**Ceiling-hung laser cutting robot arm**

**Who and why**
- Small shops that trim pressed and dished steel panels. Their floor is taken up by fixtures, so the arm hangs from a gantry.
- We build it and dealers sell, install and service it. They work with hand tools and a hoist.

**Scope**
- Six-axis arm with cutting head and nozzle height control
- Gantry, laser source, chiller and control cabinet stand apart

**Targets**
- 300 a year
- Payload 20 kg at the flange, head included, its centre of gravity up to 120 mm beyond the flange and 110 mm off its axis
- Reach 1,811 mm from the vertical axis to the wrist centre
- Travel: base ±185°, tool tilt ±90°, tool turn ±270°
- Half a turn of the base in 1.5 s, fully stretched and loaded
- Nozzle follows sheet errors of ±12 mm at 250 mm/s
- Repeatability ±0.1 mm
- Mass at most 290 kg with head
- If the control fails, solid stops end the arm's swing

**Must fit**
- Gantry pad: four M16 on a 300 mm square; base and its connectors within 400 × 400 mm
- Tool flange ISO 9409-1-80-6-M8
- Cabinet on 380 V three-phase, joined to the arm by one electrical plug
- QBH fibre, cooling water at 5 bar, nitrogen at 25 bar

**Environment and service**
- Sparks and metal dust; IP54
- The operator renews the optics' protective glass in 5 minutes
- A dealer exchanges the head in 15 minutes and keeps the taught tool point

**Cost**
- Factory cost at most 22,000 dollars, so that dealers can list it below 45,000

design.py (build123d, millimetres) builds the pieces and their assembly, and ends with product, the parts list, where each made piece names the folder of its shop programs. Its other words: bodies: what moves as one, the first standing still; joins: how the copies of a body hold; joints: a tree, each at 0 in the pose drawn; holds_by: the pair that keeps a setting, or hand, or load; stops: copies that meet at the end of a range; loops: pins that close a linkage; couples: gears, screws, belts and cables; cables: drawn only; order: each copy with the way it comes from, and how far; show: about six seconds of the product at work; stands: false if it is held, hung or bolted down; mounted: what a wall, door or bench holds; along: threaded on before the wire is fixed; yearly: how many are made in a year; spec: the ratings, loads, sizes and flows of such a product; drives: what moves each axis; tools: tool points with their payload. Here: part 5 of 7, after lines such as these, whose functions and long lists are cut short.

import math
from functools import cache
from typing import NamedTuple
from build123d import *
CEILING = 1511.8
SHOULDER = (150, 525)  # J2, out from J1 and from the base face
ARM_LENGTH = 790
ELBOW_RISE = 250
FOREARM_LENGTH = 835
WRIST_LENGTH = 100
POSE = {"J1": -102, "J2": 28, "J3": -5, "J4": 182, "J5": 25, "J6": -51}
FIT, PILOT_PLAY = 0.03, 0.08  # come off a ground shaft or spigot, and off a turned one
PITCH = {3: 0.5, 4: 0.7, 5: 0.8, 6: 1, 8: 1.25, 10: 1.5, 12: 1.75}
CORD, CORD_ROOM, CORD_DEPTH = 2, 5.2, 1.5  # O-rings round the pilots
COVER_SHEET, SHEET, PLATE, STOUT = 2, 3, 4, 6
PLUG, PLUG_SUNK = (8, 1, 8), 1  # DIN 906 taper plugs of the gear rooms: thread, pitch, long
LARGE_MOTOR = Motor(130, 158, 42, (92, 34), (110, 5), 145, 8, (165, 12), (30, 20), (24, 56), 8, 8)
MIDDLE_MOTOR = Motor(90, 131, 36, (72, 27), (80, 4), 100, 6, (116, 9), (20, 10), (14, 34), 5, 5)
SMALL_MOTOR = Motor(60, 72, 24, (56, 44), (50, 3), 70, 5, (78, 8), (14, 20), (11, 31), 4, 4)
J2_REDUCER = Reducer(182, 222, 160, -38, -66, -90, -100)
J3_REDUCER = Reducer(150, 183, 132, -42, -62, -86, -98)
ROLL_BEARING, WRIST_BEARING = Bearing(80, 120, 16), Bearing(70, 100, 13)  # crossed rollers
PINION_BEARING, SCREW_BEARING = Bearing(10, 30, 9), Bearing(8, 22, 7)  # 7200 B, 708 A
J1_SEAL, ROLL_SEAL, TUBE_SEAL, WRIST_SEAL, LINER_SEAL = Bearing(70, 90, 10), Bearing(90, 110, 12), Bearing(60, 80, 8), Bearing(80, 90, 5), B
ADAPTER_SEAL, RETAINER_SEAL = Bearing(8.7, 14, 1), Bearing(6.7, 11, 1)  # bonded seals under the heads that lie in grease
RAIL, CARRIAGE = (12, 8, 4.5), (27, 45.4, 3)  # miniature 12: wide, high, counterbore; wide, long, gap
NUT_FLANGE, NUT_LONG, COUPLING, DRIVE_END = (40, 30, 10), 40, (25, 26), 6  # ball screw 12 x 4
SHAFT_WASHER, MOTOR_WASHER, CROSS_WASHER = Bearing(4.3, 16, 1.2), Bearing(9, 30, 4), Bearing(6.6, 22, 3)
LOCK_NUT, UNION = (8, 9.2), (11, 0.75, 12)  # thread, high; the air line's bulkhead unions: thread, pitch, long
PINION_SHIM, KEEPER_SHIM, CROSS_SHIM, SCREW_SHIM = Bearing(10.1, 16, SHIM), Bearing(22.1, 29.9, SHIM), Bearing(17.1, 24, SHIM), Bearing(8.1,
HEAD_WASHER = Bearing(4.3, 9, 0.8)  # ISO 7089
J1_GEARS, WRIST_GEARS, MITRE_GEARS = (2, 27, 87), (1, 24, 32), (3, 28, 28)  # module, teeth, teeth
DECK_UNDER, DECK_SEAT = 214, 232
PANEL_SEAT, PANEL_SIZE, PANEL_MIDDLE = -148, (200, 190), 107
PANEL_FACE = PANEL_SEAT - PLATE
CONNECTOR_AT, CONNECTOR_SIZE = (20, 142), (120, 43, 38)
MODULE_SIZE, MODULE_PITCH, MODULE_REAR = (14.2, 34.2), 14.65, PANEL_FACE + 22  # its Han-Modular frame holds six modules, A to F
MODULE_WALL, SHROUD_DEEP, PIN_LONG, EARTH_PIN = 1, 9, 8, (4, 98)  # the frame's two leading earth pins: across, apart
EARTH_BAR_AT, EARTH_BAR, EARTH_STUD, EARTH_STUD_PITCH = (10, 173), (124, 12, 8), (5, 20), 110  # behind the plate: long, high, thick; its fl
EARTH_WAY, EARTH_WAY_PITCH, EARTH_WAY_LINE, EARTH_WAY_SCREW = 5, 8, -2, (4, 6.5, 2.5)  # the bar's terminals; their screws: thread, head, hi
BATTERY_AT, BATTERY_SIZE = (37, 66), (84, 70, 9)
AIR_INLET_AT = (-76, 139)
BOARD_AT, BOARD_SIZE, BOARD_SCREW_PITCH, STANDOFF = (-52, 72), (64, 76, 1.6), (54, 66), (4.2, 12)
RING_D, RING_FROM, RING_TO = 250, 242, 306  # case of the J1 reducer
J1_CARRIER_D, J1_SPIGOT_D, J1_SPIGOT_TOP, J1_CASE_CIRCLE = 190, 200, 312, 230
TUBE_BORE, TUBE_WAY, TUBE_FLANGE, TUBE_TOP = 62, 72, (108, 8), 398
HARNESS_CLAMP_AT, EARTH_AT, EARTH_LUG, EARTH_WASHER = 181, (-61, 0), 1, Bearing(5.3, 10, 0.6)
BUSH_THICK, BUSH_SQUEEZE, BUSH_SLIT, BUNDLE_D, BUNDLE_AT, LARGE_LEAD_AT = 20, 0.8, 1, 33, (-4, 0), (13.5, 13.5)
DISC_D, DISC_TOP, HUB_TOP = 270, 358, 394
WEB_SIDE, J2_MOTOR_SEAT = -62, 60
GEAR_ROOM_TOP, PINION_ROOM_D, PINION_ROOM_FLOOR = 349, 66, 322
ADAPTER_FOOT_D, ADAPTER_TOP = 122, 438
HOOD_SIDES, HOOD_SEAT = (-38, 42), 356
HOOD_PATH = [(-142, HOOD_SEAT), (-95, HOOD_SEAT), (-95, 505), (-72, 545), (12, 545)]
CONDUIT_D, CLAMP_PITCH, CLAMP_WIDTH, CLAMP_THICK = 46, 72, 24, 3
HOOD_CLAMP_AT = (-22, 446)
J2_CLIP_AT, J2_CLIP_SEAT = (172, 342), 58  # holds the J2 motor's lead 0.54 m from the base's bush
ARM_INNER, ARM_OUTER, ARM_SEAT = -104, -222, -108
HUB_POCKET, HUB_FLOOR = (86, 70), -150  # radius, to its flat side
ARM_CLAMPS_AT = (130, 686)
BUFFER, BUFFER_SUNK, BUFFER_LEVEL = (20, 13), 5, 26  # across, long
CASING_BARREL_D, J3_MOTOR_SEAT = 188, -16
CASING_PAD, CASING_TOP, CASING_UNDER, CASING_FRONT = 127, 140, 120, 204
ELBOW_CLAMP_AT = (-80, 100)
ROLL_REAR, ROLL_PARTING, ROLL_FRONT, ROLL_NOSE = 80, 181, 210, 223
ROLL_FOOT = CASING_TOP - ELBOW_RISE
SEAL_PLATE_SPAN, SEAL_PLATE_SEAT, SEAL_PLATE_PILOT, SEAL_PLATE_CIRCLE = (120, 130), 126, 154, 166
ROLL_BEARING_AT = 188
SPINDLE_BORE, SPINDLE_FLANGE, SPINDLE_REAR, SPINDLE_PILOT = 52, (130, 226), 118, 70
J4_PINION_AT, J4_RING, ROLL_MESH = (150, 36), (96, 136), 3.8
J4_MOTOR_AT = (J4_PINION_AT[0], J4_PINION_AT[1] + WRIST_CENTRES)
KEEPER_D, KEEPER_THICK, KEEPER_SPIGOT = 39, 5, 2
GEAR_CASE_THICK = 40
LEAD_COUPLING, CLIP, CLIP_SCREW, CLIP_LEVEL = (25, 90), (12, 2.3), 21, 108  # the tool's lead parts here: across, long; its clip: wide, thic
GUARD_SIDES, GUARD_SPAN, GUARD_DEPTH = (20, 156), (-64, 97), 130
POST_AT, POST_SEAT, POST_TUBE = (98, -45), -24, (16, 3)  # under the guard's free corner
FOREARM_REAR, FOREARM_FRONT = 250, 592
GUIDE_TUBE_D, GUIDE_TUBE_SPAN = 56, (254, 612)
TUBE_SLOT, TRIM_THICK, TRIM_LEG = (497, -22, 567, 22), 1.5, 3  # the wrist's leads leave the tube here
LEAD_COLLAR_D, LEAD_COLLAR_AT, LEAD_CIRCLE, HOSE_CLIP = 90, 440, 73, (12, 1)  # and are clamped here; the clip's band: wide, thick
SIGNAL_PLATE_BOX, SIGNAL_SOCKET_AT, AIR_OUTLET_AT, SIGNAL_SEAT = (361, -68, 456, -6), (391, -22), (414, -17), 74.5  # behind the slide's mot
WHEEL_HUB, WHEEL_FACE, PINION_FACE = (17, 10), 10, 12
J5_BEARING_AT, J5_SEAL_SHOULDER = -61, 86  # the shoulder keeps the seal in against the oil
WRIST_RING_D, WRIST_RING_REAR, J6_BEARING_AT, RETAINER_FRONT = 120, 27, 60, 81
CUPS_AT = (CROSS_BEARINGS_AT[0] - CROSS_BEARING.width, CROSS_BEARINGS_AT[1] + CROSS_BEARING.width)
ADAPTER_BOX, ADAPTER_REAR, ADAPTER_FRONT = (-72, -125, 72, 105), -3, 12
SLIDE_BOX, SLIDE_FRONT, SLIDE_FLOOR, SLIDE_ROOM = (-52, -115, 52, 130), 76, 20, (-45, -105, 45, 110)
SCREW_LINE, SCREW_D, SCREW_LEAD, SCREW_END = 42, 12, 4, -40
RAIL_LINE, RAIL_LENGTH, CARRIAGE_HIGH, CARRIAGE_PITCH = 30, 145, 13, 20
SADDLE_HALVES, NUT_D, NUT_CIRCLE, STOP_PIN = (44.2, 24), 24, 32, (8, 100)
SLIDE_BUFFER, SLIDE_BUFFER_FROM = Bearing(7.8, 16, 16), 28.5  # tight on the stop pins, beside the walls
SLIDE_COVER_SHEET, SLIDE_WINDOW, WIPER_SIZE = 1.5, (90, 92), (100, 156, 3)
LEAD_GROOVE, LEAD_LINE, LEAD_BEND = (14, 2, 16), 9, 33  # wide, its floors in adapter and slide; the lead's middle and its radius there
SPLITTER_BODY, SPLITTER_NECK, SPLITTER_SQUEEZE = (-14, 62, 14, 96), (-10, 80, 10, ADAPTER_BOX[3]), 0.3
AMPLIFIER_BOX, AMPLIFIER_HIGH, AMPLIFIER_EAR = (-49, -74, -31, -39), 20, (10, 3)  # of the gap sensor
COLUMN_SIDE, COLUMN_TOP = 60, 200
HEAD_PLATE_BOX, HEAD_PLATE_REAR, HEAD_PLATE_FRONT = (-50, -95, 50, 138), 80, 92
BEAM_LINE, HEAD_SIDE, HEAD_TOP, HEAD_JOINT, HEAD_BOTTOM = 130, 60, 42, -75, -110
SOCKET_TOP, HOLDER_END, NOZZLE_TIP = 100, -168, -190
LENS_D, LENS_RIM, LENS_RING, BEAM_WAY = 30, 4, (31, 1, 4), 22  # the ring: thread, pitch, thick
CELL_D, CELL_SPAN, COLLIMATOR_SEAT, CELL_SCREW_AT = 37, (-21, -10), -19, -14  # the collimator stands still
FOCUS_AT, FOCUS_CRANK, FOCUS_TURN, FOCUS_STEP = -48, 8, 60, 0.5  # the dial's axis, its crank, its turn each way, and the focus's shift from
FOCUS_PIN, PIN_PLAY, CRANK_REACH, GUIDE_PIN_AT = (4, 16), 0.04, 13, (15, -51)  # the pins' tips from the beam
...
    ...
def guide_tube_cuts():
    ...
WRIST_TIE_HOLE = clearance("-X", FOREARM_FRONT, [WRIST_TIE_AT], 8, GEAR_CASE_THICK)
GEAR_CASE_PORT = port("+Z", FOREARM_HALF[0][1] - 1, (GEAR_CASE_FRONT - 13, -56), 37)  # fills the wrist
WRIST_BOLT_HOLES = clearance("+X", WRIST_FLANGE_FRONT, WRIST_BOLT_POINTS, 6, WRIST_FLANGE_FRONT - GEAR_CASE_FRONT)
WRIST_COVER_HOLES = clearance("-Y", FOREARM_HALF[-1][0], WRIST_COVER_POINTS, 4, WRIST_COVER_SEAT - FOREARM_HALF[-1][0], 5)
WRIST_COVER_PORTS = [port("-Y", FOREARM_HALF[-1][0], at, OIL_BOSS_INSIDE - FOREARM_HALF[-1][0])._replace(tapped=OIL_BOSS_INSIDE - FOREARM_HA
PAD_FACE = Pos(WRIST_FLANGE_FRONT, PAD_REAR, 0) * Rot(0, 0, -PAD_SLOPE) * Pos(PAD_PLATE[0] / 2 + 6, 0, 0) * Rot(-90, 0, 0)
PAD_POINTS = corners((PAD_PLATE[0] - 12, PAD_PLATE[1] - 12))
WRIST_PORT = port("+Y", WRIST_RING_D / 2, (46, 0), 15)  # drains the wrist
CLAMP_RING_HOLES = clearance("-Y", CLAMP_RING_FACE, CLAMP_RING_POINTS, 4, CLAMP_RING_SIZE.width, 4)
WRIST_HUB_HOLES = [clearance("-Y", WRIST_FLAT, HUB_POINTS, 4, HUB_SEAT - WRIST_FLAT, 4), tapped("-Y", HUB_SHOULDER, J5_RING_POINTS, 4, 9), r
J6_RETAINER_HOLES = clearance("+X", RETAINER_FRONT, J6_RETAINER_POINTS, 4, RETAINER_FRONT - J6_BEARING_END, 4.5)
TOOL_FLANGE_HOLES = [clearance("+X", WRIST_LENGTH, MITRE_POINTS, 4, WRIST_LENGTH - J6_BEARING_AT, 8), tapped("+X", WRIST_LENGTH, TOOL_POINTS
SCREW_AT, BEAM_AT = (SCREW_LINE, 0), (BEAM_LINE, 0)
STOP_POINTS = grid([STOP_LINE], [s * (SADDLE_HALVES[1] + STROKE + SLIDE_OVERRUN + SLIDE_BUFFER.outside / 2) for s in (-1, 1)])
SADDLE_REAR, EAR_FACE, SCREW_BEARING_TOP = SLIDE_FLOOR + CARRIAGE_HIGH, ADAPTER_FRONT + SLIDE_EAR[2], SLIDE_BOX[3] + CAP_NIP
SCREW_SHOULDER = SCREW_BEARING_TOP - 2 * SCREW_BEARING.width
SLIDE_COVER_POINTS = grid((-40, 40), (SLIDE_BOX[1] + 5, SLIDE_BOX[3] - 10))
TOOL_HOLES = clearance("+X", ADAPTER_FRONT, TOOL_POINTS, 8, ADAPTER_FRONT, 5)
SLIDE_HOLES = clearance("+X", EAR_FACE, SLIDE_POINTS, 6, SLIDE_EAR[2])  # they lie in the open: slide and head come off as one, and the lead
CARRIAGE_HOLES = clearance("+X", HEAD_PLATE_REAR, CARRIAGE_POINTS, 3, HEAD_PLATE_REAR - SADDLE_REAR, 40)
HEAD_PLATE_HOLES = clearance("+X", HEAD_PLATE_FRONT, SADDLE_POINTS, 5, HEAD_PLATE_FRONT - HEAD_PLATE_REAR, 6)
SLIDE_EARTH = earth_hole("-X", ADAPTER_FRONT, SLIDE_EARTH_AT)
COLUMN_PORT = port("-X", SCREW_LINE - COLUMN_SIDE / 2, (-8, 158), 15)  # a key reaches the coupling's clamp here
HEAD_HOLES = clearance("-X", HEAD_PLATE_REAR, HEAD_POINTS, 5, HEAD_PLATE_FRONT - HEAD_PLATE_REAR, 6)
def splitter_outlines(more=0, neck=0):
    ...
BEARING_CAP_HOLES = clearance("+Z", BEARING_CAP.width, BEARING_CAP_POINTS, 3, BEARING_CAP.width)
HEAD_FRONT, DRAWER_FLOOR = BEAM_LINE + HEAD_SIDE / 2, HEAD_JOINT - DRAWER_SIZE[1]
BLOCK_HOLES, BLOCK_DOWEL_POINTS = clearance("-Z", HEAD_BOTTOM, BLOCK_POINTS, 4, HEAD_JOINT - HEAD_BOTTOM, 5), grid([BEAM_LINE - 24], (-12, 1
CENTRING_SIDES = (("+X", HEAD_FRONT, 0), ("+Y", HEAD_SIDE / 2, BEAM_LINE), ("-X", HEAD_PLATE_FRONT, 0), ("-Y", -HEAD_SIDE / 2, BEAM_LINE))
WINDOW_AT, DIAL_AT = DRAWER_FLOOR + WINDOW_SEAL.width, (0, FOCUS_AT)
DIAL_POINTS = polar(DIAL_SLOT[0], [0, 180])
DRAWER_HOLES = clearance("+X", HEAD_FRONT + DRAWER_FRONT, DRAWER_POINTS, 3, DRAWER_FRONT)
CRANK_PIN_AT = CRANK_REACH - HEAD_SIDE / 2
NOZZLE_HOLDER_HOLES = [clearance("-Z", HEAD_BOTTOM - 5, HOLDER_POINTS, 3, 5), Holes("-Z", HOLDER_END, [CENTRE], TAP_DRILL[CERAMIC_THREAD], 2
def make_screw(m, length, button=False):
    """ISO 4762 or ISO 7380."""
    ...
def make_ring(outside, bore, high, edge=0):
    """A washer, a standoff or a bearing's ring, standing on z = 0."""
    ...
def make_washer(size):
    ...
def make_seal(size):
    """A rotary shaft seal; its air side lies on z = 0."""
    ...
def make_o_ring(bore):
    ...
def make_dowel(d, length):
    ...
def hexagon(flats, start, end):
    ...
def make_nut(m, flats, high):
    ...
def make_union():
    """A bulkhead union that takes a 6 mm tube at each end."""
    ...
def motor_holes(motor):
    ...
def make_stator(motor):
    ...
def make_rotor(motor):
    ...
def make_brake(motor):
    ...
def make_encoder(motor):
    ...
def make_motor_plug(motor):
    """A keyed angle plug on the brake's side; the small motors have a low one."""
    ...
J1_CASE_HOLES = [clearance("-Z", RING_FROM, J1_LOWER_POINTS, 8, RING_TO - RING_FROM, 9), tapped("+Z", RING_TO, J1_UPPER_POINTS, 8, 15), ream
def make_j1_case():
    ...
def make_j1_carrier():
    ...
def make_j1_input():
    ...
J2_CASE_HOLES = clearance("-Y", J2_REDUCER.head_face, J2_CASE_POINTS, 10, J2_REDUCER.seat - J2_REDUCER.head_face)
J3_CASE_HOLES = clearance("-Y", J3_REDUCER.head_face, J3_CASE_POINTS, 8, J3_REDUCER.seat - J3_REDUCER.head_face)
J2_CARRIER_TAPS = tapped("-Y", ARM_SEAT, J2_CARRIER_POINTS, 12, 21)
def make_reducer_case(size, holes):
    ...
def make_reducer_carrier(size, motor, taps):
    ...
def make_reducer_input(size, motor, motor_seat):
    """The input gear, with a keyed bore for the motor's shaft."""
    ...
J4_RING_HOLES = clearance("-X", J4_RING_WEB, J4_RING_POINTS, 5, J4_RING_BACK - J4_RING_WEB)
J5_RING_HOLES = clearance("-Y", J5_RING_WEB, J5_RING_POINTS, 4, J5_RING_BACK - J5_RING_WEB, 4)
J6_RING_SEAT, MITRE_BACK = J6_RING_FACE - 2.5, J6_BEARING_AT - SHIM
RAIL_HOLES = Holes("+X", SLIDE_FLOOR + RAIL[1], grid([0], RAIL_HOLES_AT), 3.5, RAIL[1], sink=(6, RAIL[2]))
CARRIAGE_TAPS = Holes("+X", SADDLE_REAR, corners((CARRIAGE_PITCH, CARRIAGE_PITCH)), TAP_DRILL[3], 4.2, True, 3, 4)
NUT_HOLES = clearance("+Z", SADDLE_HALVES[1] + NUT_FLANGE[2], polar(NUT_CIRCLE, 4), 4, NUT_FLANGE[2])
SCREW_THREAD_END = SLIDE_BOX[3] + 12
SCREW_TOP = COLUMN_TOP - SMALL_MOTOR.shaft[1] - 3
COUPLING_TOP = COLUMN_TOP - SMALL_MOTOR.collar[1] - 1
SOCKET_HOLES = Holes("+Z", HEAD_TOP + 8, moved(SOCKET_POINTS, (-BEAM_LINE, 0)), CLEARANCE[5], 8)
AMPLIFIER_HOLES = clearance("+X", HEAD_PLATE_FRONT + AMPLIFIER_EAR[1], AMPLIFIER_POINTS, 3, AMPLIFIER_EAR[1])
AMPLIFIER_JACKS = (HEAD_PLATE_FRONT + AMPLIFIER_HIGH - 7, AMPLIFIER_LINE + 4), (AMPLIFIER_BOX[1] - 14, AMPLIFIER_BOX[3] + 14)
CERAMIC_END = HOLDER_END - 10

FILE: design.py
CONNECTOR_HOLES = clearance("-X", PANEL_FACE - 4, CONNECTOR_POINTS, 4, 4)
BATTERY_HOLES = clearance("-X", PANEL_FACE - BATTERY_SIZE[2], BATTERY_POINTS, 4, BATTERY_SIZE[2], 5)
CLIP_FOOT, LEAD_COUPLING_TOP = 1.6, CLIP_LEVEL + 17
CLAMP_HOLES = clearance("+Z", CLAMP_THICK, grid((-CLAMP_PITCH / 2, CLAMP_PITCH / 2), [0]), 6, CLAMP_THICK)


def rail_section(play=0):
    half, high = RAIL[0] / 2 + play, RAIL[1]
    return outline(mirrored([(SLIDE_FLOOR + u, v) for u, v in ((0, half), (0.45 * high, half), (0.58 * high, half - 1), (0.68 * high, half - 1), (0.8 * high, half), (high + play, half))]))


@cache
def make_rail():
    with BuildPart() as rail:
        pad(rail_section(), "Z", -RAIL_LENGTH / 2, RAIL_LENGTH / 2)
        machine([RAIL_HOLES])
    return rail.part


@cache
def make_carriage():
    with BuildPart() as carriage:
        pad(pierced(oblong((SLIDE_FLOOR + CARRIAGE[2], -CARRIAGE[0] / 2, SADDLE_REAR, CARRIAGE[0] / 2), 0.5), rail_section(0.04)), "Z", -CARRIAGE[1] / 2, CARRIAGE[1] / 2)
        machine([CARRIAGE_TAPS])
    return carriage.part


def make_ball_screw():
    with BuildPart() as screw:
        Turned("Z", steps(SCREW_END, (SCREW_D, SCREW_SHOULDER), (SCREW_BEARING.bore, SCREW_THREAD_END), (DRIVE_END, SCREW_TOP)), edge=0.3).turn()
    return screw.part


def make_ball_nut():
    seat_at, top = SADDLE_HALVES[1], SADDLE_HALVES[1] + NUT_FLANGE[2]
    with BuildPart() as nut:
        Turned("Z", steps(top - NUT_LONG, (NUT_D - FIT, seat_at), (NUT_FLANGE[0], top)), steps(top - NUT_LONG, (SCREW_D, top))).turn()
        pad(oblong(box_about(CENTRE, (NUT_FLANGE[0] + 2, NUT_FLANGE[1]))), "Z", top - NUT_LONG, top, Mode.INTERSECT)
        machine([NUT_HOLES])
    return nut.part


def make_coupling():
    foot = COUPLING_TOP - COUPLING[1]
    with BuildPart() as coupling:
        Turned("Z", steps(foot, (COUPLING[0], COUPLING_TOP)), steps(foot, (DRIVE_END, SCREW_TOP + 2), (SMALL_MOTOR.shaft[0], COUPLING_TOP))).turn()
        pad(keyway(SMALL_MOTOR.shaft[0], SMALL_MOTOR.key), "Z", SCREW_TOP + 2, COUPLING_TOP, Mode.SUBTRACT)
    return coupling.part


def make_fibre_socket():
    """QBH bayonet socket."""
    face = SOCKET_HOLES.at
    with BuildPart() as socket:
        pad(oblong(box_about(CENTRE, (52, 52)), 5), "Z", HEAD_TOP, face)
        Turned("Z", steps(face - 1, (44, face + 18), (40, face + 21), (48, SOCKET_TOP - 10), (44, SOCKET_TOP))).turn()
        Turned("Z", steps(HEAD_TOP - SOCKET_SPIGOT[1], (SOCKET_SPIGOT[0], HEAD_TOP + 1))).turn()
        spin([(0, 0), *steps(0, (22, HEAD_TOP), (14, face + 14), (19, 28, SOCKET_TOP - 4), (36, SOCKET_TOP)), (0, SOCKET_TOP)], mode=Mode.SUBTRACT)
        machine([SOCKET_HOLES])
    return socket.part


@cache
def make_lens(crown):
    """Plano-convex, with a flat rim."""
    r = LENS_D / 2 - 0.05
    with BuildPart() as lens:
        with BuildSketch(Plane.XZ):
            with BuildLine():
                Polyline((0, LENS_RIM + crown), (0, 0), (r, 0), (r, LENS_RIM), (r - 2, LENS_RIM))
                TangentArc((0, LENS_RIM + crown), (r - 2, LENS_RIM), tangent=(1, 0))
            make_face()
        revolve(axis=Axis.Z)
    return lens.part


@cache
def make_lens_ring():
    d, _, thick = LENS_RING
    with BuildPart() as ring:
        sleeve(d, 26, 0, thick, edge=0.3).turn()
        pad(oblong((-d, -0.6, d, 0.6)), "Z", 0, 1, Mode.SUBTRACT)  # for its spanner
    return ring.part


def make_window():
    with BuildPart() as window:
        Turned("Z", steps(0, (WINDOW[0], WINDOW[1])), edge=0.2).turn()
    return window.part


def make_window_seal():
    """A U of PTFE that opens toward the gas; the spring inside it is not drawn, simplified. The block's floor lies on z = 0."""
    bore, outside, high, wall = WINDOW_SEAL.bore / 2, WINDOW_SEAL.outside / 2, WINDOW_SEAL.width, 0.7
    heel, bead = outside - 1.2, -WINDOW_SEAL_SQUEEZE
    with BuildPart() as seal:
        spin([(outside, high), (bore, high), (bore, high - wall), (heel, high - wall), (heel, wall + 0.2), (bore, bead + wall), (bore, bead + 0.15), (bore + 0.8, bead), (heel, 0.15), (outside, 0.15)])
    return seal.part


@cache
def make_set_screw():
    """ISO 4026; its top lies on z = 0."""
    m, long = SET_SCREW
    with BuildPart() as screw:
        spin([(0, -long), *steps(-long, (m - 1.2, m, 0.6 - long), (m, 0)), (0, 0)])
        with BuildSketch():
            RegularPolygon(m / 4, 6, major_radius=False)
        extrude(amount=-3, mode=Mode.SUBTRACT)
    return screw.part


def make_plunger_body():
    lip = 0.15 * PLUNGER_D
    with BuildPart() as body:
        with Locations((0, 0, -PLUNGER_L / 2)):
            Cylinder(PLUNGER_D / 2, PLUNGER_L)
        chamfer(body.edges().filter_by(GeomType.CIRCLE), 0.1 * PLUNGER_D)
        with Locations((0, 0, -lip / 2)):
            Cylinder(PLUNGER_NOSE / 2 + 0.05, lip, mode=Mode.SUBTRACT)
        with Locations((0, 0, -lip - 0.35 * PLUNGER_L)):
            Cylinder(PLUNGER_NOSE / 2 + 0.08 * PLUNGER_D, 0.7 * PLUNGER_L, mode=Mode.SUBTRACT)  # room for the spring
        if PLUNGER_SLOT:
            with Locations((0, 0, PLUNGER_DEEP / 2 - PLUNGER_L)):
                Box(2 * PLUNGER_D, PLUNGER_SLOT, PLUNGER_DEEP, mode=Mode.SUBTRACT)
        else:
            with BuildSketch(Plane.XY.offset(-PLUNGER_L)):
                RegularPolygon(PLUNGER_HEX / 2, 6, major_radius=False)
            extrude(amount=PLUNGER_DEEP, mode=Mode.SUBTRACT)
    return body.part


def make_plunger_pin():
    lip = 0.15 * PLUNGER_D
    with BuildPart() as pin:
        with Locations((0, 0, (PLUNGER_S - lip) / 2)):
            Cylinder(PLUNGER_NOSE / 2, PLUNGER_S + lip)
        fillet(pin.edges().filter_by(GeomType.CIRCLE).sort_by(Axis.Z)[-1], 0.42 * PLUNGER_NOSE)
        with Locations((0, 0, -lip - 0.1 * PLUNGER_D - 0.01)):
            Cylinder(PLUNGER_NOSE / 2 + 0.07 * PLUNGER_D, 0.2 * PLUNGER_D + 0.02)  # the collar, stops under the lip
    return pin.part


def make_amplifier():
    """With a jack at each end: for the nozzle's coaxial lead, and for supply and output."""
    (y0, z0, y1, z1), (ear, thick), (at, ends) = AMPLIFIER_BOX, AMPLIFIER_EAR, AMPLIFIER_JACKS
    with BuildPart() as box:
        pad(oblong((y0, z0 - ear, y1, z1 + ear), 2), "X", HEAD_PLATE_FRONT, HEAD_PLATE_FRONT + thick)
        pad(oblong(AMPLIFIER_BOX, 1), "X", HEAD_PLATE_FRONT, HEAD_PLATE_FRONT + AMPLIFIER_HIGH)
        pad(disc(8, at), "Z", *ends)
        machine([AMPLIFIER_HOLES])
    return box.part


def make_lead_splitter():
    """Moulded onto the tool's lead where it parts into its three tails."""
    body, neck = splitter_outlines(SPLITTER_SQUEEZE)
    with BuildPart() as splitter:
        pad(body, "X", 0, LEAD_GROOVE[2] + SPLITTER_SQUEEZE)
        pad(neck, "X", 0, ADAPTER_FRONT + SPLITTER_SQUEEZE)
    return splitter.part


def make_ceramic_ring():
    with BuildPart() as ring:
        Turned("Z", steps(CERAMIC_END, (20, 24, CERAMIC_END + 4), (24, HOLDER_END), (CERAMIC_THREAD, HOLDER_END + 10)), steps(CERAMIC_END, (8, CERAMIC_END + 8), (6.5, HOLDER_END + 10)), 0.3).turn()
    return ring.part


def make_nozzle():
    with BuildPart() as nozzle:
        Turned("Z", steps(NOZZLE_TIP, (4, 16, CERAMIC_END - 3), (16, CERAMIC_END), (8, CERAMIC_END + 6)), steps(NOZZLE_TIP, (1.5, NOZZLE_TIP + 1), (1.5, 6, CERAMIC_END), (6, CERAMIC_END + 6)), 0.3).turn()
    return nozzle.part


# The crimp pins of each kind of module: across, places. The cabinet's cable carries the sockets
POWER_PINS = [(4, grid([0], spaced(3, 11))), (1.6, corners((8, 11)))]  # Han CD: 3 x 40 A and 4 x 10 A, 830 V
BRAKE_PINS = [(1.6, grid(spaced(2, 8), spaced(6, 5)) + grid([0], spaced(5, 5)))]  # Han DDD: 17 x 10 A, 160 V
SIGNAL_PINS = [(1, grid(spaced(4, 2.8), spaced(9, 3.2)))]  # Han Full High Density: 36 x 4 A, 32 V
MODULES = {"A": POWER_PINS, "B": POWER_PINS, "C": POWER_PINS, "D": BRAKE_PINS, "E": SIGNAL_PINS, "F": SIGNAL_PINS}
MODULE_POINTS = dict(zip(MODULES, moved(grid(spaced(len(MODULES), MODULE_PITCH), [0]), CONNECTOR_AT)))
EARTH_PIN_POINTS = moved(grid(spaced(2, EARTH_PIN[1]), [0]), CONNECTOR_AT)
EARTH_CORES = ["connector", "J2", "arm", "turret", "base", "J6", "elbow", "slide", "J5", "J4", "J3", "J1"]  # one to each terminal of the bar
EARTH_WAY_POINTS = dict(zip(EARTH_CORES, moved(grid(spaced(len(EARTH_CORES), EARTH_WAY_PITCH), [EARTH_WAY_LINE]), EARTH_BAR_AT)))
EARTH_BAR_FACE = PANEL_SEAT + EARTH_BAR[2]


def make_connector():
    """Bulkhead housing with its frame and six modules, as one piece."""
    wide, high, out = CONNECTOR_SIZE
    about = lambda less, radius: oblong(box_about(CONNECTOR_AT, (wide - less, high - less)), radius)
    front, frame = PANEL_FACE - out + 6, PANEL_FACE - out + 16
    floor = front + SHROUD_DEEP
    with BuildPart() as housing:
        pad(oblong(box_about(CONNECTOR_AT, (wide + 20, high)), 4), "X", CONNECTOR_HOLES.at, PANEL_FACE)
        pad(about(0, 5), "X", PANEL_FACE - out, PANEL_FACE)
        pad(about(13, 3), "X", PANEL_FACE, MODULE_REAR)
        pad(about(7, 3), "X", PANEL_FACE - out, frame, Mode.SUBTRACT)
        pad(discs(EARTH_PIN[0], EARTH_PIN_POINTS), "X", front - 2, frame)
        for letter, centre in MODULE_POINTS.items():
            pad(oblong(box_about(centre, MODULE_SIZE)), "X", front, MODULE_REAR)
            pad(oblong(box_about(centre, [side - 2 * MODULE_WALL for side in MODULE_SIZE])), "X", front, floor, Mode.SUBTRACT)
            for d, points in MODULES[letter]:
                pad(discs(d, moved(points, centre)), "X", floor - PIN_LONG, floor)
        machine([CONNECTOR_HOLES])
    return housing.part


def make_earth_bar():
    """Gathers the earth cores for the frame's earth pin. Bar and terminal screws as one."""
    (_, high, thick), (m, head, head_high) = EARTH_BAR, EARTH_WAY_SCREW
    top, screw_points = EARTH_BAR_AT[1] + high / 2, [(PANEL_SEAT + thick / 2, y) for y, _ in EARTH_WAY_POINTS.values()]
    with BuildPart() as bar:
        pad(oblong(box_about(EARTH_BAR_AT, EARTH_BAR[:2])), "X", PANEL_SEAT, EARTH_BAR_FACE)
        pad(discs(m, screw_points), "Z", top, top + head_high)
        pad(discs(head, screw_points), "Z", top + head_high, top + 2 * head_high)
        machine([Holes("+X", EARTH_BAR_FACE, list(EARTH_WAY_POINTS.values()), EARTH_WAY, thick), clearance("+X", EARTH_BAR_FACE, EARTH_STUD_POINTS, EARTH_STUD[0], thick)])
    return bar.part


@cache
def make_stud(m, length):
    """Self-clinching; its flush head lies on z = 0."""
    tip = 0.75 * PITCH[m]
    with BuildPart() as stud:
        spin([(0, 0), (m / 2, 0), (m / 2, length - tip), (m / 2 - tip, length), (0, length)])
    return stud.part


def make_battery_box():
    wide, high, out = BATTERY_SIZE
    with BuildPart() as box:
        pad(oblong(box_about(BATTERY_AT, (wide, high)), 4), "X", PANEL_FACE - out, PANEL_FACE)
        chamfer(box.faces().sort_by(Axis.X)[0].edges(), 0.6)
        pad(oblong(box_about(BATTERY_AT, (wide - 24, high - 14)), 6), "X", PANEL_FACE, PANEL_FACE + 58)
        machine([BATTERY_HOLES])
    return box.part


def make_signal_socket():
    with BuildPart() as socket:
        hexagon(19, 0, 3)
        Turned("Z", steps(-9, (16, 0), (15, 7))).turn()
        pad(pierced(disc(12.5), disc(8)), "Z", 1, 7, Mode.SUBTRACT)
    return socket.part


@cache
def make_conduit_clamp():
    """A two-hole saddle; the conduit runs along y."""
    r, foot = CONDUIT_D / 2, CLAMP_PITCH / 2 + 9
    with BuildPart() as clamp:
        pad(oblong((-foot, -CLAMP_WIDTH / 2, foot, CLAMP_WIDTH / 2), 5), "Z", 0, CLAMP_THICK)
        for radius, floor, mode in ((r + CLAMP_THICK, 0, Mode.ADD), (r, -1, Mode.SUBTRACT)):
            pad(outline([(-radius, floor), (radius, floor), (radius, r + radius), (-radius, r + radius)], [0, 0, radius - 0.1, radius - 0.1]), "Y", -CLAMP_WIDTH / 2, CLAMP_WIDTH / 2, mode)
        machine([CLAMP_HOLES])
    return clamp.part


@cache
def make_earth_terminal():
    """A crimped ring terminal; its barrel points along -x."""
    with BuildPart() as terminal:
        pad(pierced(egg(CENTRE, 5, (-10, 0), 2.5), (EARTH_WASHER.bore, [CENTRE])), "Z", 0, EARTH_LUG)
        pad(disc(5.6, (0, 2.9)), "X", -17, -9)
        pad(disc(4, (0, 2.9)), "X", -17, -11, Mode.SUBTRACT)
    return terminal.part


def make_lead_coupling():
    """Plug and socket, mated, simplified; its upper gland ends on z = 0."""
    d, long = LEAD_COUPLING
    with BuildPart() as coupling:
        Turned("Z", steps(0, (d - 7, -10), (d, -36), (d + 2, 36 - long), (d, 10 - long), (d - 7, -long))).turn()
    return coupling.part


def make_clip():
    """Band and rubber liner as one, simplified; the lead runs along y."""
    (wide, thick), d = CLIP, LEAD_COUPLING[0]
    with BuildPart() as clip:
        pad(oblong((0, -wide / 2, CLIP_SCREW + 6, wide / 2), 1), "Z", 0, CLIP_FOOT)
        pad(disc(d + 2 * thick, (0, d / 2 + thick + 0.02)), "Y", -wide / 2, wide / 2)
        pad(disc(d, (0, d / 2 + thick)), "Y", -wide, wide, Mode.SUBTRACT)
        machine([Holes("+Z", CLIP_FOOT, [(CLIP_SCREW, 0)], 5.3, CLIP_FOOT)])
    return clip.part


def make_p_clip_band():
    r, b = P_CLIP_D / 2 + P_CLIP_LINER + P_CLIP_T / 2, P_CLIP_BEND + P_CLIP_T / 2  # to the middle of the band: the loop, the upper leg's bend
    zl, zu = r + P_CLIP_T / 2, 1.5 * P_CLIP_T + 0.2
    fall = math.asin((zl - zu - b) / (r + b))
    xb = (r + b) * math.cos(fall)
    deg = math.degrees(fall)
    with BuildPart() as band:
        with BuildLine(Plane.XZ) as path:
            Line((P_CLIP_END, P_CLIP_T / 2), (0, P_CLIP_T / 2))
            CenterArc((0, zl), r, -90, -270 - deg)
            CenterArc((xb, zu + b), b, 180 - deg, 90 + deg)
            Line((xb, zu), (P_CLIP_END, zu))
        with BuildSketch(Plane(origin=(P_CLIP_END, 0, P_CLIP_T / 2), x_dir=(0, 1, 0), z_dir=(-1, 0, 0))):
            Rectangle(P_CLIP_W, P_CLIP_T)
        sweep(path=path.line)
        with Locations((P_CLIP_HX, 0)):
            Cylinder(P_CLIP_HOLE / 2, 10, mode=Mode.SUBTRACT)
        fillet(band.edges().filter_by(Axis.Z).group_by(Axis.X)[-1], 0.4 * P_CLIP_W)  # the legs' rounded ends
    return band.part


def make_p_clip_liner():
    r = P_CLIP_D / 2 + P_CLIP_LINER  # the band's inside
    zl = r + P_CLIP_T
    with BuildPart() as liner:
        with BuildSketch(Plane.YZ) as channel:  # a channel that grips the band's edges
            with Locations((0, (P_CLIP_T + P_CLIP_LINER - 0.8) / 2)):
                Rectangle(P_CLIP_WIDE, P_CLIP_T + P_CLIP_LINER + 0.8)
            with Locations((0, P_CLIP_T / 2)):
                Rectangle(P_CLIP_W + 0.1, P_CLIP_T + 0.1, mode=Mode.SUBTRACT)
            with Locations((0, -0.5)):
                Rectangle(P_CLIP_W - 4, 1.2, mode=Mode.SUBTRACT)
        extrude(amount=P_CLIP_RUN)
        revolve(channel.sketch, axis=Axis((0, 0, zl), (0, 1, 0)), revolution_arc=P_CLIP_ARC)
        split(bisect_by=Plane.XY)  # the screw presses the lips flat on the face below
    return liner.part


def make_edge_trim():
    """A rubber U, as it lies round the guide tube's slot."""
    with BuildPart(mode=Mode.PRIVATE) as wall:
        GUIDE_TUBE.turn()
        machine(guide_tube_cuts())
    with BuildPart() as trim:
        sleeve(GUIDE_TUBE_D + 2 * TRIM_THICK, SPINDLE_BORE - 2 * TRIM_THICK, *GUIDE_TUBE_SPAN, "X").turn()
        pad(pierced(tube_slot(TRIM_LEG), tube_slot(-TRIM_THICK)), "Z", -GUIDE_TUBE_D, -8, Mode.INTERSECT)
        add(wall.part, mode=Mode.SUBTRACT)
    return trim.part


def make_hose_clip():
    """As tightened; band, housing and worm as one."""
    (wide, thick), bore, middle = HOSE_CLIP, LEAD_COLLAR_D - 2 * BUSH_SQUEEZE, LEAD_COLLAR_AT + BUSH_THICK / 2
    worm = (middle, -bore / 2 - 6.5)
    with BuildPart() as clip:
        sleeve(bore + 2 * thick, bore, middle - wide / 2, middle + wide / 2, "X", 0).turn()
        pad(oblong(box_about(worm, (wide + 2, 12)), 3), "Y", -9, 9)
        pad(outline(polar(8, 6, worm)), "Y", 9, 16)
    return clip.part


@cache
def make_buffer():
    with BuildPart() as buffer:
        Turned("Z", steps(0, BUFFER)).turn()
    return buffer.part


def make_grommet():
    rim = SPINDLE_BORE + 3
    with BuildPart() as grommet:
        Turned("Z", steps(-2, (SPINDLE_BORE - 1, rim, 0), (SPINDLE_BORE, SHEET), (rim + 7, SHEET + 3)), steps(-2, (SPINDLE_BORE - 8, SHEET + 3))).turn()
    return grommet.part


# ================================================================ where everything stands
BASE = Location(Plane((0, 0, CEILING), x_dir=(0, 1, 0), z_dir=(0, 0, -1)))
TURRET = BASE * Rot(0, 0, POSE["J1"])
J2_FRAME = TURRET * Pos(SHOULDER[0], 0, SHOULDER[1])
ARM = J2_FRAME * Rot(0, POSE["J2"], 0)
J3_FRAME = ARM * Pos(0, 0, ARM_LENGTH)
ELBOW = J3_FRAME * Rot(0, POSE["J3"], 0)
ROLL = ELBOW * Pos(0, 0, ELBOW_RISE)
FOREARM = ROLL * Rot(POSE["J4"], 0, 0)
J5_FRAME = FOREARM * Pos(FOREARM_LENGTH, 0, 0)
WRIST = J5_FRAME * Rot(0, POSE["J5"], 0)
FLANGE = WRIST * Rot(POSE["J6"], 0, 0)
TOOL = FLANGE * Pos(WRIST_LENGTH, 0, 0)
BEAM, SCREW = TOOL * Pos(BEAM_AT), TOOL * Pos(SCREW_AT)
OVER = Rot(180, 0, 0)


def seats(way, at, points):
    return [seat(way, at, point) for point in points]


def spur_stage(frame, way, motor_face, motor_at, shaft_at):
    """Motor flange, rotor and hypoid pinion, with the two spur gears in mesh."""
    far = motor_face + sign(way) * GEAR_CASE_THICK
    motor, shaft = frame * seat(way, motor_face, motor_at), frame * seat(way, far, shaft_at)
    toward = (motor.inverse() * shaft).position
    turn = math.degrees(math.atan2(toward.Y, toward.X))
    return motor, motor * Rot(0, 0, turn), shaft * Rot(0, 0, turn + 180 / WRIST_GEARS[2])


STAGES = [spur_stage(ROLL, "+Z", ROLL_FOOT - GEAR_CASE_THICK, J4_MOTOR_AT, J4_PINION_AT), *[spur_stage(FOREARM, "+X", FOREARM_FRONT, motor, shaft) for motor, shaft in zip(WRIST_MOTORS_AT, WRIST_SHAFTS_AT)]]
STAGE_MOTORS, STAGE_ROTORS, SHAFTS = zip(*STAGES)
J1_INPUT = TURRET * Rot(0, 0, 90)
LARGE_ROTORS = [TURRET * seat("-Z", ADAPTER_TOP, J1_MOTOR_AT) * Rot(0, 0, -90), J2_FRAME * seat("-Y", J2_MOTOR_SEAT)]
LARGE_MOTORS = [LARGE_ROTORS[0], LARGE_ROTORS[1] * Rot(0, 0, -90)]
MIDDLE_ROTOR = ELBOW * seat("-Y", J3_MOTOR_SEAT)
J3_MOTOR = MIDDLE_ROTOR * Rot(0, 0, -90)
SMALL_ROTORS = [*STAGE_ROTORS, SCREW * seat("-Z", COLUMN_TOP)]
SMALL_MOTORS = [place * Rot(0, 0, 180) for place in (*STAGE_MOTORS, SMALL_ROTORS[-1])]
J1_PINION_PLACE = LARGE_ROTORS[0] * Pos(0, 0, LARGE_MOTOR.collar[1])
J1_WASHER = J1_PINION_PLACE * Pos(0, 0, J1_PINION_SEAT)
END_WASHERS = [place * Pos(0, 0, SMALL_MOTOR.collar[1] + PINION_FACE) for place in STAGE_ROTORS]
LOCK_NUTS = [*[place * Pos(0, 0, WHEEL_AT) * OVER for place in SHAFTS], SCREW * Pos(0, 0, SCREW_BEARING_TOP + SCREW_SHIM.width)]
PINION_BEARINGS = [place * Pos(0, 0, z) for place in SHAFTS for z in (KEEPER_SPIGOT + PINION_BEARING.width, KEEPER_SPIGOT)]
CROSS_SHAFT = WRIST * seat("-Y", 0) * Rot(0, 0, 180 / MITRE_GEARS[1] - POSE["J6"])
CROSS_BEARINGS = [WRIST * seat(way, y) for way, y in zip(("+Y", "-Y"), CUPS_AT)]
SCREW_BEARINGS = [SCREW * Pos(0, 0, SCREW_SHOULDER + k * SCREW_BEARING.width) for k in (0, 1)]
ROLL_BEARING_PLACE = ROLL * seat("+X", ROLL_BEARING_AT)
WRIST_BEARINGS = [J5_FRAME * seat("-Y", J5_BEARING_AT), WRIST * seat("+X", J6_BEARING_AT)]
RAILS = [TOOL * Pos(0, y, 0) for y in (-RAIL_LINE, RAIL_LINE)]
CLAMPS = [TURRET * seat("+X", HOOD_PATH[1][0], HOOD_CLAMP_AT) * Rot(0, 0, 90), *[ARM * seat("-Y", ARM_OUTER, (0, z)) for z in ARM_CLAMPS_AT], ELBOW * seat("+X", CASING_FRONT, ELBOW_CLAMP_AT), BASE * seat("-X", CONDUIT_D / 2, (0, HARNESS_CLAMP_AT))]
EARTH_BODIES = ["base", "turret", "elbow", "forearm", "tool", "arm"]
EARTHS = [frame * hole.seats()[0] * Rot(0, 0, turn) for frame, hole, turn in ((BASE, BASE_EARTH, 0), (TURRET, TURRET_EARTH, -90), (ELBOW, ELBOW_EARTH, 0), (FOREARM, FOREARM_EARTH, 0), (TOOL, SLIDE_EARTH, 180), (ARM, ARM_EARTH, 90))]

PLUGS = [frame * hole.seats(-PLUG_SUNK)[0] for frame, hole in ((TURRET, J1_PORT), (TURRET, J2_PORT), (ELBOW, J3_PORT), (ELBOW, DRIVE_CASE_PORT), (ROLL, ROLL_PORT), (FOREARM, GEAR_CASE_PORT), (WRIST, WRIST_PORT), (TOOL, COLUMN_PORT), *[(FOREARM, hole) for hole in WRIST_COVER_PORTS])]
ADAPTER_SEALS = [TURRET * Pos(*J1_MOTOR_AT, HUB_TOP) * place for place in MOTOR_ADAPTER_HOLES[0].seats()]
RETAINER_SEALS = [ROLL * place for place in ROLL_RETAINER_HOLES.seats()]
DIAL, BEARING_CAP_PLACE = TOOL * seat("+X", HEAD_FRONT, DIAL_AT), SCREW * Pos(0, 0, SCREW_BEARING_TOP)
CRANK_PIN, GUIDE_PIN = DIAL * Pos(FOCUS_CRANK, 0, CRANK_PIN_AT), BEAM * seat("-X", -GUIDE_PIN_AT[0], (0, GUIDE_PIN_AT[1]))
CELL_SCREW = BEAM * seat("-X", (PILOT_PLAY - CELL_D) / 2, (0, CELL_SCREW_AT))
STOPS = [TURRET * J2_STOP.place, ELBOW * J3_STOP.place]
BUFFERS = [place * seat(bore.way, bore.floor, bore.centre) for place in STOPS for bore in BUFFER_SEATS]
SLIDE_BUFFERS = [TOOL * seat(way, sign(way) * SLIDE_BUFFER_FROM, point) for point in STOP_POINTS for way in ("-Y", "+Y")]
J2_CLIP = TURRET * seat("+Y", J2_CLIP_SEAT, J2_CLIP_AT) * Rot(0, 0, 90)
CENTRING = [BEAM * Pos(0, 0, CENTRING_AT) * seat(way, sign(way) * SOCKET_SPIGOT[0] / 2) for way, *_ in CENTRING_SIDES]
BOARD_SEAT = PANEL_FACE + STANDOFF[1]
TOOTHED_WASHERS = [*[place * Pos(0, 0, EARTH_LUG) for place in EARTHS], *[BASE * place for place in seats("+X", EARTH_BAR_FACE, EARTH_STUD_POINTS)]]
NIPPLES = [*[TURRET * seat("+Z", face, at) for at, face, _ in TURRET_GREASE], ELBOW * ELBOW_GREASE.seats()[0]]
IN_STEP = Pos(0, 0, -CORD_DEPTH / 2)
O_RINGS = {  # bore, and the mouths of the seats
    "Base O-ring": (TUBE_WAY, [BASE * seat("-Z", DECK_UNDER), BASE * seat("+Z", DECK_SEAT)]),
    "Turret O-ring": (J1_SPIGOT_D, [TURRET * seat("-Z", RING_TO)]),
    "Adapter O-ring": (PINION_ROOM_D, [TURRET * seat("+Z", HUB_TOP, J1_MOTOR_AT)]),
    "Shoulder O-ring": (J2_REDUCER.spigot, [J2_FRAME * seat("-Y", J2_REDUCER.seat)]),
    "Elbow O-ring": (J3_REDUCER.spigot, [ELBOW * seat("-Y", J3_REDUCER.seat)]),
    "Large motor O-ring": (LARGE_MOTOR.pilot[0], [place * OVER for place in LARGE_MOTORS]),
    "Middle motor O-ring": (MIDDLE_MOTOR.pilot[0], [J3_MOTOR * OVER]),
    "Small motor O-ring": (SMALL_MOTOR.pilot[0], [place * OVER for place in STAGE_MOTORS]),
    "Roll O-ring": (ROLL_BEARING.outside, [ROLL * seat("+X", ROLL_FRONT)]),
    "Seal plate O-ring": (SEAL_PLATE_PILOT, [ROLL * seat("-X", SEAL_PLATE_SEAT)]),
    "Socket O-ring": (SOCKET_RING, [BEAM * seat("+Z", HEAD_TOP)]),
    "Dial O-ring": (DIAL_JOURNAL[0], [DIAL]),
    "Drawer O-ring": (DRAWER_RING, [BEAM * seat("-Z", HEAD_JOINT)]),
    "Holder O-ring": (HOLDER_PILOT, [BEAM * seat("-Z", HEAD_BOTTOM)]),
    "Ceramic O-ring": (CERAMIC_THREAD, [BEAM * seat("-Z", HOLDER_END)]),
}


class Screws(NamedTuple):
    """Like screws of one joint; each place is where a head bears, with its body."""

    places: list
    m: int
    length: int
    button: bool = False


def on(body, frame, places):
    return [(body, frame * place) for place in (places.seats() if isinstance(places, Holes) else places)]


def on_each(bodies, frames, places):
    return [found for body, frame in zip(bodies, frames) for found in on(body, frame, places)]


END_BODIES = [f"{axis} {part}" for part in ("rotor", "shaft") for axis in ("J4", "J5", "J6")]
# Cap screws are of class 12.9, and all screws but the head's are set with thread locker.
SCREWS = {
    "Panel screw": Screws(on("base", BASE, seats("-X", PANEL_FACE, PANEL_POINTS)), 6, 12, True),
    "Connector screw": Screws(on("base", BASE, CONNECTOR_HOLES), 4, 8),
    "Battery box screw": Screws(on("base", BASE, BATTERY_HOLES), 4, 8),
    "Board screw": Screws(on("base", BASE, seats("+X", BOARD_SEAT + BOARD_SIZE[2], BOARD_POINTS)), 3, 6),
    "J1 carrier screw": Screws(on("base", BASE, J1_CARRIER_HOLES), 10, 35),
    "Cable tube screw": Screws(on("base", BASE, CABLE_TUBE_HOLES[0]), 6, 16),
    "Bracket screw": Screws(on("base", BASE, seats("-Z", TUBE_FOOT - STOUT, BRACKET_POINTS)), 5, 12),
    "Harness clamp screw": Screws(on("base", CLAMPS[4], CLAMP_HOLES), 6, 10),
    "Earth screw": Screws(on_each(EARTH_BODIES, EARTHS, [Pos(0, 0, EARTH_LUG + EARTH_WASHER.width)]), 5, 10),
    "J1 lower screw": Screws(on("turret", TURRET, J1_CASE_HOLES[0]), 8, 70),
    "J1 upper screw": Screws(on("turret", TURRET, J1_UPPER_HOLES), 8, 45),
    "Centre wheel screw": Screws(on("J1 input", J1_INPUT, CENTRE_WHEEL_HOLES), 6, 25),
    "J1 pinion screw": Screws(on("J1 rotor", J1_WASHER, [Pos(0, 0, MOTOR_WASHER.width)]), 8, 20),
    "Adapter screw": Screws(on_each(["turret"] * 4, ADAPTER_SEALS, [Pos(0, 0, ADAPTER_SEAL.width)]), 8, 40),
    "Large motor screw": Screws(on_each(["turret"] * 2, LARGE_MOTORS, motor_holes(LARGE_MOTOR)), 8, 25),
    "J2 case screw": Screws(on("turret", J2_FRAME, J2_CASE_HOLES), 10, 40),
    "Hood screw": Screws(on("turret", TURRET, seats("+Z", HOOD_SEAT + STOUT, HOOD_POINTS)), 6, 16),
    "Hood clamp screw": Screws(on("turret", CLAMPS[0], CLAMP_HOLES), 6, 10),
    "Hood cover screw": Screws(on("turret", TURRET, HOOD_TAPS[1].seats(COVER_SHEET)), 5, 8, True),
    "Stop screw": Screws(on_each(["turret", "elbow"], STOPS, STOP_BLOCK_HOLES), 8, 45),
    "Clamp screw": Screws(on_each(["arm", "arm", "elbow"], CLAMPS[1:4], CLAMP_HOLES), 6, 12),
    "J2 carrier screw": Screws(on("arm", ARM, J2_CARRIER_HOLES.seats(STOUT)), 12, 50),
    "J3 carrier screw": Screws(on("arm", ARM, J3_CARRIER_HOLES.seats(STOUT)), 10, 50),
    "Hub cover screw": Screws(on("arm", ARM, [*seats("-Y", HUB_FLOOR - PLATE, SHOULDER_PLATE_POINTS), seat("-Y", HUB_CAP_SEAT - SHEET, J3_AT)]), 10, 20, True),
    "Arm cover screw": Screws(on("arm", ARM, seats("-Y", ARM_OUTER - COVER_SHEET, ARM_COVER_POINTS)), 8, 12),
    "J3 case screw": Screws(on("elbow", ELBOW, J3_CASE_HOLES), 8, 40),
    "Middle motor screw": Screws(on("elbow", J3_MOTOR, motor_holes(MIDDLE_MOTOR)), 6, 20),
    "Roll housing screw": Screws(on("elbow", ELBOW, seats("-Z", CASING_UNDER - STOUT, ROLL_FOOT_POINTS)), 10, 45),
    "Roll retainer screw": Screws(on_each(["elbow"] * 8, RETAINER_SEALS, [Pos(0, 0, RETAINER_SEAL.width)]), 6, 45),
    "Seal plate screw": Screws(on("elbow", ROLL, SEAL_PLATE_HOLES[0]), 4, 12),
    "Clip screw": Screws(on("elbow", ELBOW, CLIP_TAP.seats(CLIP_FOOT)) + on("turret", TURRET, J2_CLIP_TAP.seats(2 * P_CLIP_T + 0.2)), 5, 10, True),
    "Roll cover screw": Screws(on("elbow", ROLL, seats("-X", ROLL_REAR - SHEET, ROLL_COVER_POINTS)), 5, 10, True),
    "Drive case screw": Screws(on("elbow", ELBOW, DRIVE_CASE_HOLES), 6, 50),
    "Guard screw": Screws(on("elbow", ELBOW, seats("+X", CASING_FRONT + SHEET, GUARD_POINTS)), 5, 12, True),
    "Small motor screw": Screws(on_each(["elbow", "forearm", "forearm"], SMALL_MOTORS, motor_holes(SMALL_MOTOR)), 5, 16),
    "Post screw": Screws(on("elbow", ELBOW, [seat("+Y", GUARD_SIDES[1], POST_AT)]), 8, 200),
    "End screw": Screws(on_each(END_BODIES, END_WASHERS, [Pos(0, 0, SHAFT_WASHER.width)]), 4, 10),
    "J4 ring screw": Screws(on("forearm", FOREARM, J4_RING_HOLES), 5, 30),
    "Spindle screw": Screws(on("forearm", FOREARM, SPINDLE_HOLES[0]), 8, 30),
    "Tube cover screw": Screws(on("forearm", FOREARM, TUBE_COVER_HOLES), 5, 16),
    "Motor cover screw": Screws(on("forearm", FOREARM, MOTOR_COVER_HOLES), 4, 12),
    "Signal plate screw": Screws(on("forearm", FOREARM, seats("+Z", SIGNAL_SEAT + SHEET, SIGNAL_POINTS)), 4, 10, True),
    "Wrist bolt": Screws(on("forearm", FOREARM, WRIST_BOLT_HOLES), 6, 75),
    "Gear case screw": Screws(on("forearm", FOREARM, WRIST_TIE_HOLE), 8, 55),
    "Pad screw": Screws(on("forearm", FOREARM * PAD_FACE, seats("+Z", SHEET, PAD_POINTS)), 4, 10, True),
    "Wrist cover screw": Screws(on("forearm", FOREARM, WRIST_COVER_HOLES), 4, 12),
    "Clamp ring screw": Screws(on("forearm", J5_FRAME, CLAMP_RING_HOLES), 4, 12),
    "J5 ring screw": Screws(on("wrist", WRIST, J5_RING_HOLES), 4, 12),
    "Wrist hub screw": Screws(on("wrist", WRIST, WRIST_HUB_HOLES[0]), 4, 12),
    "Flange retainer screw": Screws(on("wrist", WRIST, J6_RETAINER_HOLES), 4, 12),
    "Cross shaft screw": Screws(on("cross shaft", CROSS_SHAFT, [Pos(0, 0, CROSS_WASHER.width - J6_RING_SEAT)]), 6, 12),
    "Mitre gear screw": Screws(on("tool", FLANGE, TOOL_FLANGE_HOLES[0]), 4, 40),
    "Tool screw": Screws(on("tool", TOOL, TOOL_HOLES), 8, 16, True),
    "Bearing cap screw": Screws(on("tool", BEARING_CAP_PLACE, BEARING_CAP_HOLES), 3, 12),
    "Slide cover screw": Screws(on("tool", TOOL, seats("+X", SLIDE_FRONT + SLIDE_COVER_SHEET, SLIDE_COVER_POINTS)), 3, 6, True),
    "Amplifier screw": Screws(on("head", TOOL, AMPLIFIER_HOLES), 3, 8),
    "Slide screw": Screws(on("tool", TOOL, SLIDE_HOLES), 6, 20),
    "Rail screw": Screws(on_each(["tool"] * 2, RAILS, RAIL_HOLES), 3, 10),
    "Column screw": Screws(on("tool", SMALL_MOTORS[-1], motor_holes(SMALL_MOTOR)), 5, 90),
    "Carriage screw": Screws(on("head", TOOL, CARRIAGE_HOLES), 3, 10),
    "Ball nut screw": Screws(on("head", SCREW, NUT_HOLES), 4, 20),
    "Head plate screw": Screws(on("head", TOOL, HEAD_PLATE_HOLES), 5, 16),
    "Head screw": Screws(on("head", TOOL, HEAD_HOLES), 5, 16),
    "Focus screw": Screws(on("head", DIAL, seats("+Z", DIAL_THICK + HEAD_WASHER.width, DIAL_POINTS)), 4, 12),
    "Socket screw": Screws(on("head", BEAM, SOCKET_HOLES.seats(HEAD_WASHER.width)), 4, 16),
    "Window block screw": Screws(on("head", TOOL, BLOCK_HOLES), 4, 40),
    "Drawer screw": Screws(on("head", TOOL, DRAWER_HOLES), 3, 12),
    "Nozzle holder screw": Screws(on("head", BEAM, NOZZLE_HOLDER_HOLES[0]), 3, 10),
}


def screws(name):
    places, *size = SCREWS[name]
    return [place * make_screw(*size) for _, place in places]


def o_rings(name):
    bore, places = O_RINGS[name]
    return [place * IN_STEP * make_o_ring(bore) for place in places]


if __name__ == "__main__":
    pinion, wheel, keeper = make_wrist_pinion(), make_wrist_wheel(), make_bearing_keeper()
    j2_washer, j3_washer, spreader, block = make_j2_carrier_washer(), make_j3_carrier_washer(), make_roll_spreader(), make_stop_block()
    assembly = Compound(children=[
        BASE * make_base(),  # Base-1
        BASE * make_connector_plate(),  # Connector plate-1
        BASE * make_panel_gasket(),  # Panel gasket-1
        BASE * make_connector(),  # Connector-1
        BASE * make_battery_box(),  # Battery box-1
        BASE * seat("-X", PANEL_FACE, AIR_INLET_AT) * make_union(),  # Air inlet-1
        *[place * make_nut(UNION[0], 14, 3) for place in (BASE * seat("+X", PANEL_SEAT, AIR_INLET_AT), FOREARM * seat("+Z", SIGNAL_SEAT + SHEET, AIR_OUTLET_AT))],  # Union nut
        BASE * seat("+X", BOARD_SEAT, BOARD_AT) * make_battery_board(),  # Battery board-1
        *[BASE * place * make_ring(STANDOFF[0], 3, STANDOFF[1]) for place in seats("+X", PANEL_FACE, BOARD_POINTS)],  # Standoff
        *[BASE * place * make_stud(*EARTH_STUD) for place in seats("+X", PANEL_FACE, EARTH_STUD_POINTS)],  # Earth stud
        BASE * make_earth_bar(),  # Earth bar-1
        *[BASE * place * make_nut(EARTH_STUD[0], 8, 4.7) for place in seats("+X", EARTH_BAR_FACE + EARTH_WASHER.width, EARTH_STUD_POINTS)],  # Earth nut
        BASE * make_cable_tube(),  # Cable tube-1
        BASE * make_harness_bracket(),  # Harness bracket-1
        BASE * make_harness_bush(),  # Harness bush-1
        *[place * make_earth_terminal() for place in EARTHS],  # Earth terminal
        *[place * make_washer(EARTH_WASHER) for place in TOOTHED_WASHERS],  # Toothed washer
        BASE * make_j1_carrier(),  # J1 reducer carrier-1
        TURRET * make_j1_case(),  # J1 reducer case-1
        J1_INPUT * make_j1_input(),  # J1 reducer input-1
        J1_INPUT * make_centre_wheel(),  # Centre wheel-1
        TURRET * make_turret(),  # Turret-1

        TURRET * seat("+Z", RING_TO - 10, J1_DOWEL_AT) * make_dowel(8, 20),  # Turret dowel-1
        TURRET * seat("-Z", GEAR_ROOM_TOP + J1_SEAL.width) * make_seal(J1_SEAL),  # J1 seal-1
        TURRET * Pos(*J1_MOTOR_AT, HUB_TOP) * make_motor_adapter(),  # Motor adapter-1
        *[place * make_washer(ADAPTER_SEAL) for place in ADAPTER_SEALS],  # Adapter bonded seal
        J1_PINION_PLACE * make_j1_pinion(),  # J1 pinion-1
        J1_WASHER * make_j1_pinion_washer(),  # J1 pinion washer-1
        *[place * make_stator(LARGE_MOTOR) for place in LARGE_MOTORS],  # Large motor stator
        *[place * make_rotor(LARGE_MOTOR) for place in LARGE_ROTORS],  # Large motor rotor
        *[place * make_brake(LARGE_MOTOR) for place in LARGE_MOTORS],  # Large motor brake
        *[place * make_encoder(LARGE_MOTOR) for place in LARGE_MOTORS],  # Large motor encoder
        *[place * make_motor_plug(LARGE_MOTOR) for place in LARGE_MOTORS],  # Large motor plug
        J2_FRAME * make_reducer_case(J2_REDUCER, J2_CASE_HOLES),  # J2 reducer case-1
        J2_FRAME * make_reducer_input(J2_REDUCER, LARGE_MOTOR, J2_MOTOR_SEAT),  # J2 reducer input-1
        ARM * make_reducer_carrier(J2_REDUCER, LARGE_MOTOR, J2_CARRIER_TAPS),  # J2 reducer carrier-1
        TURRET * make_hood(),  # Hood-1
        TURRET * make_hood_cover(),  # Hood cover-1
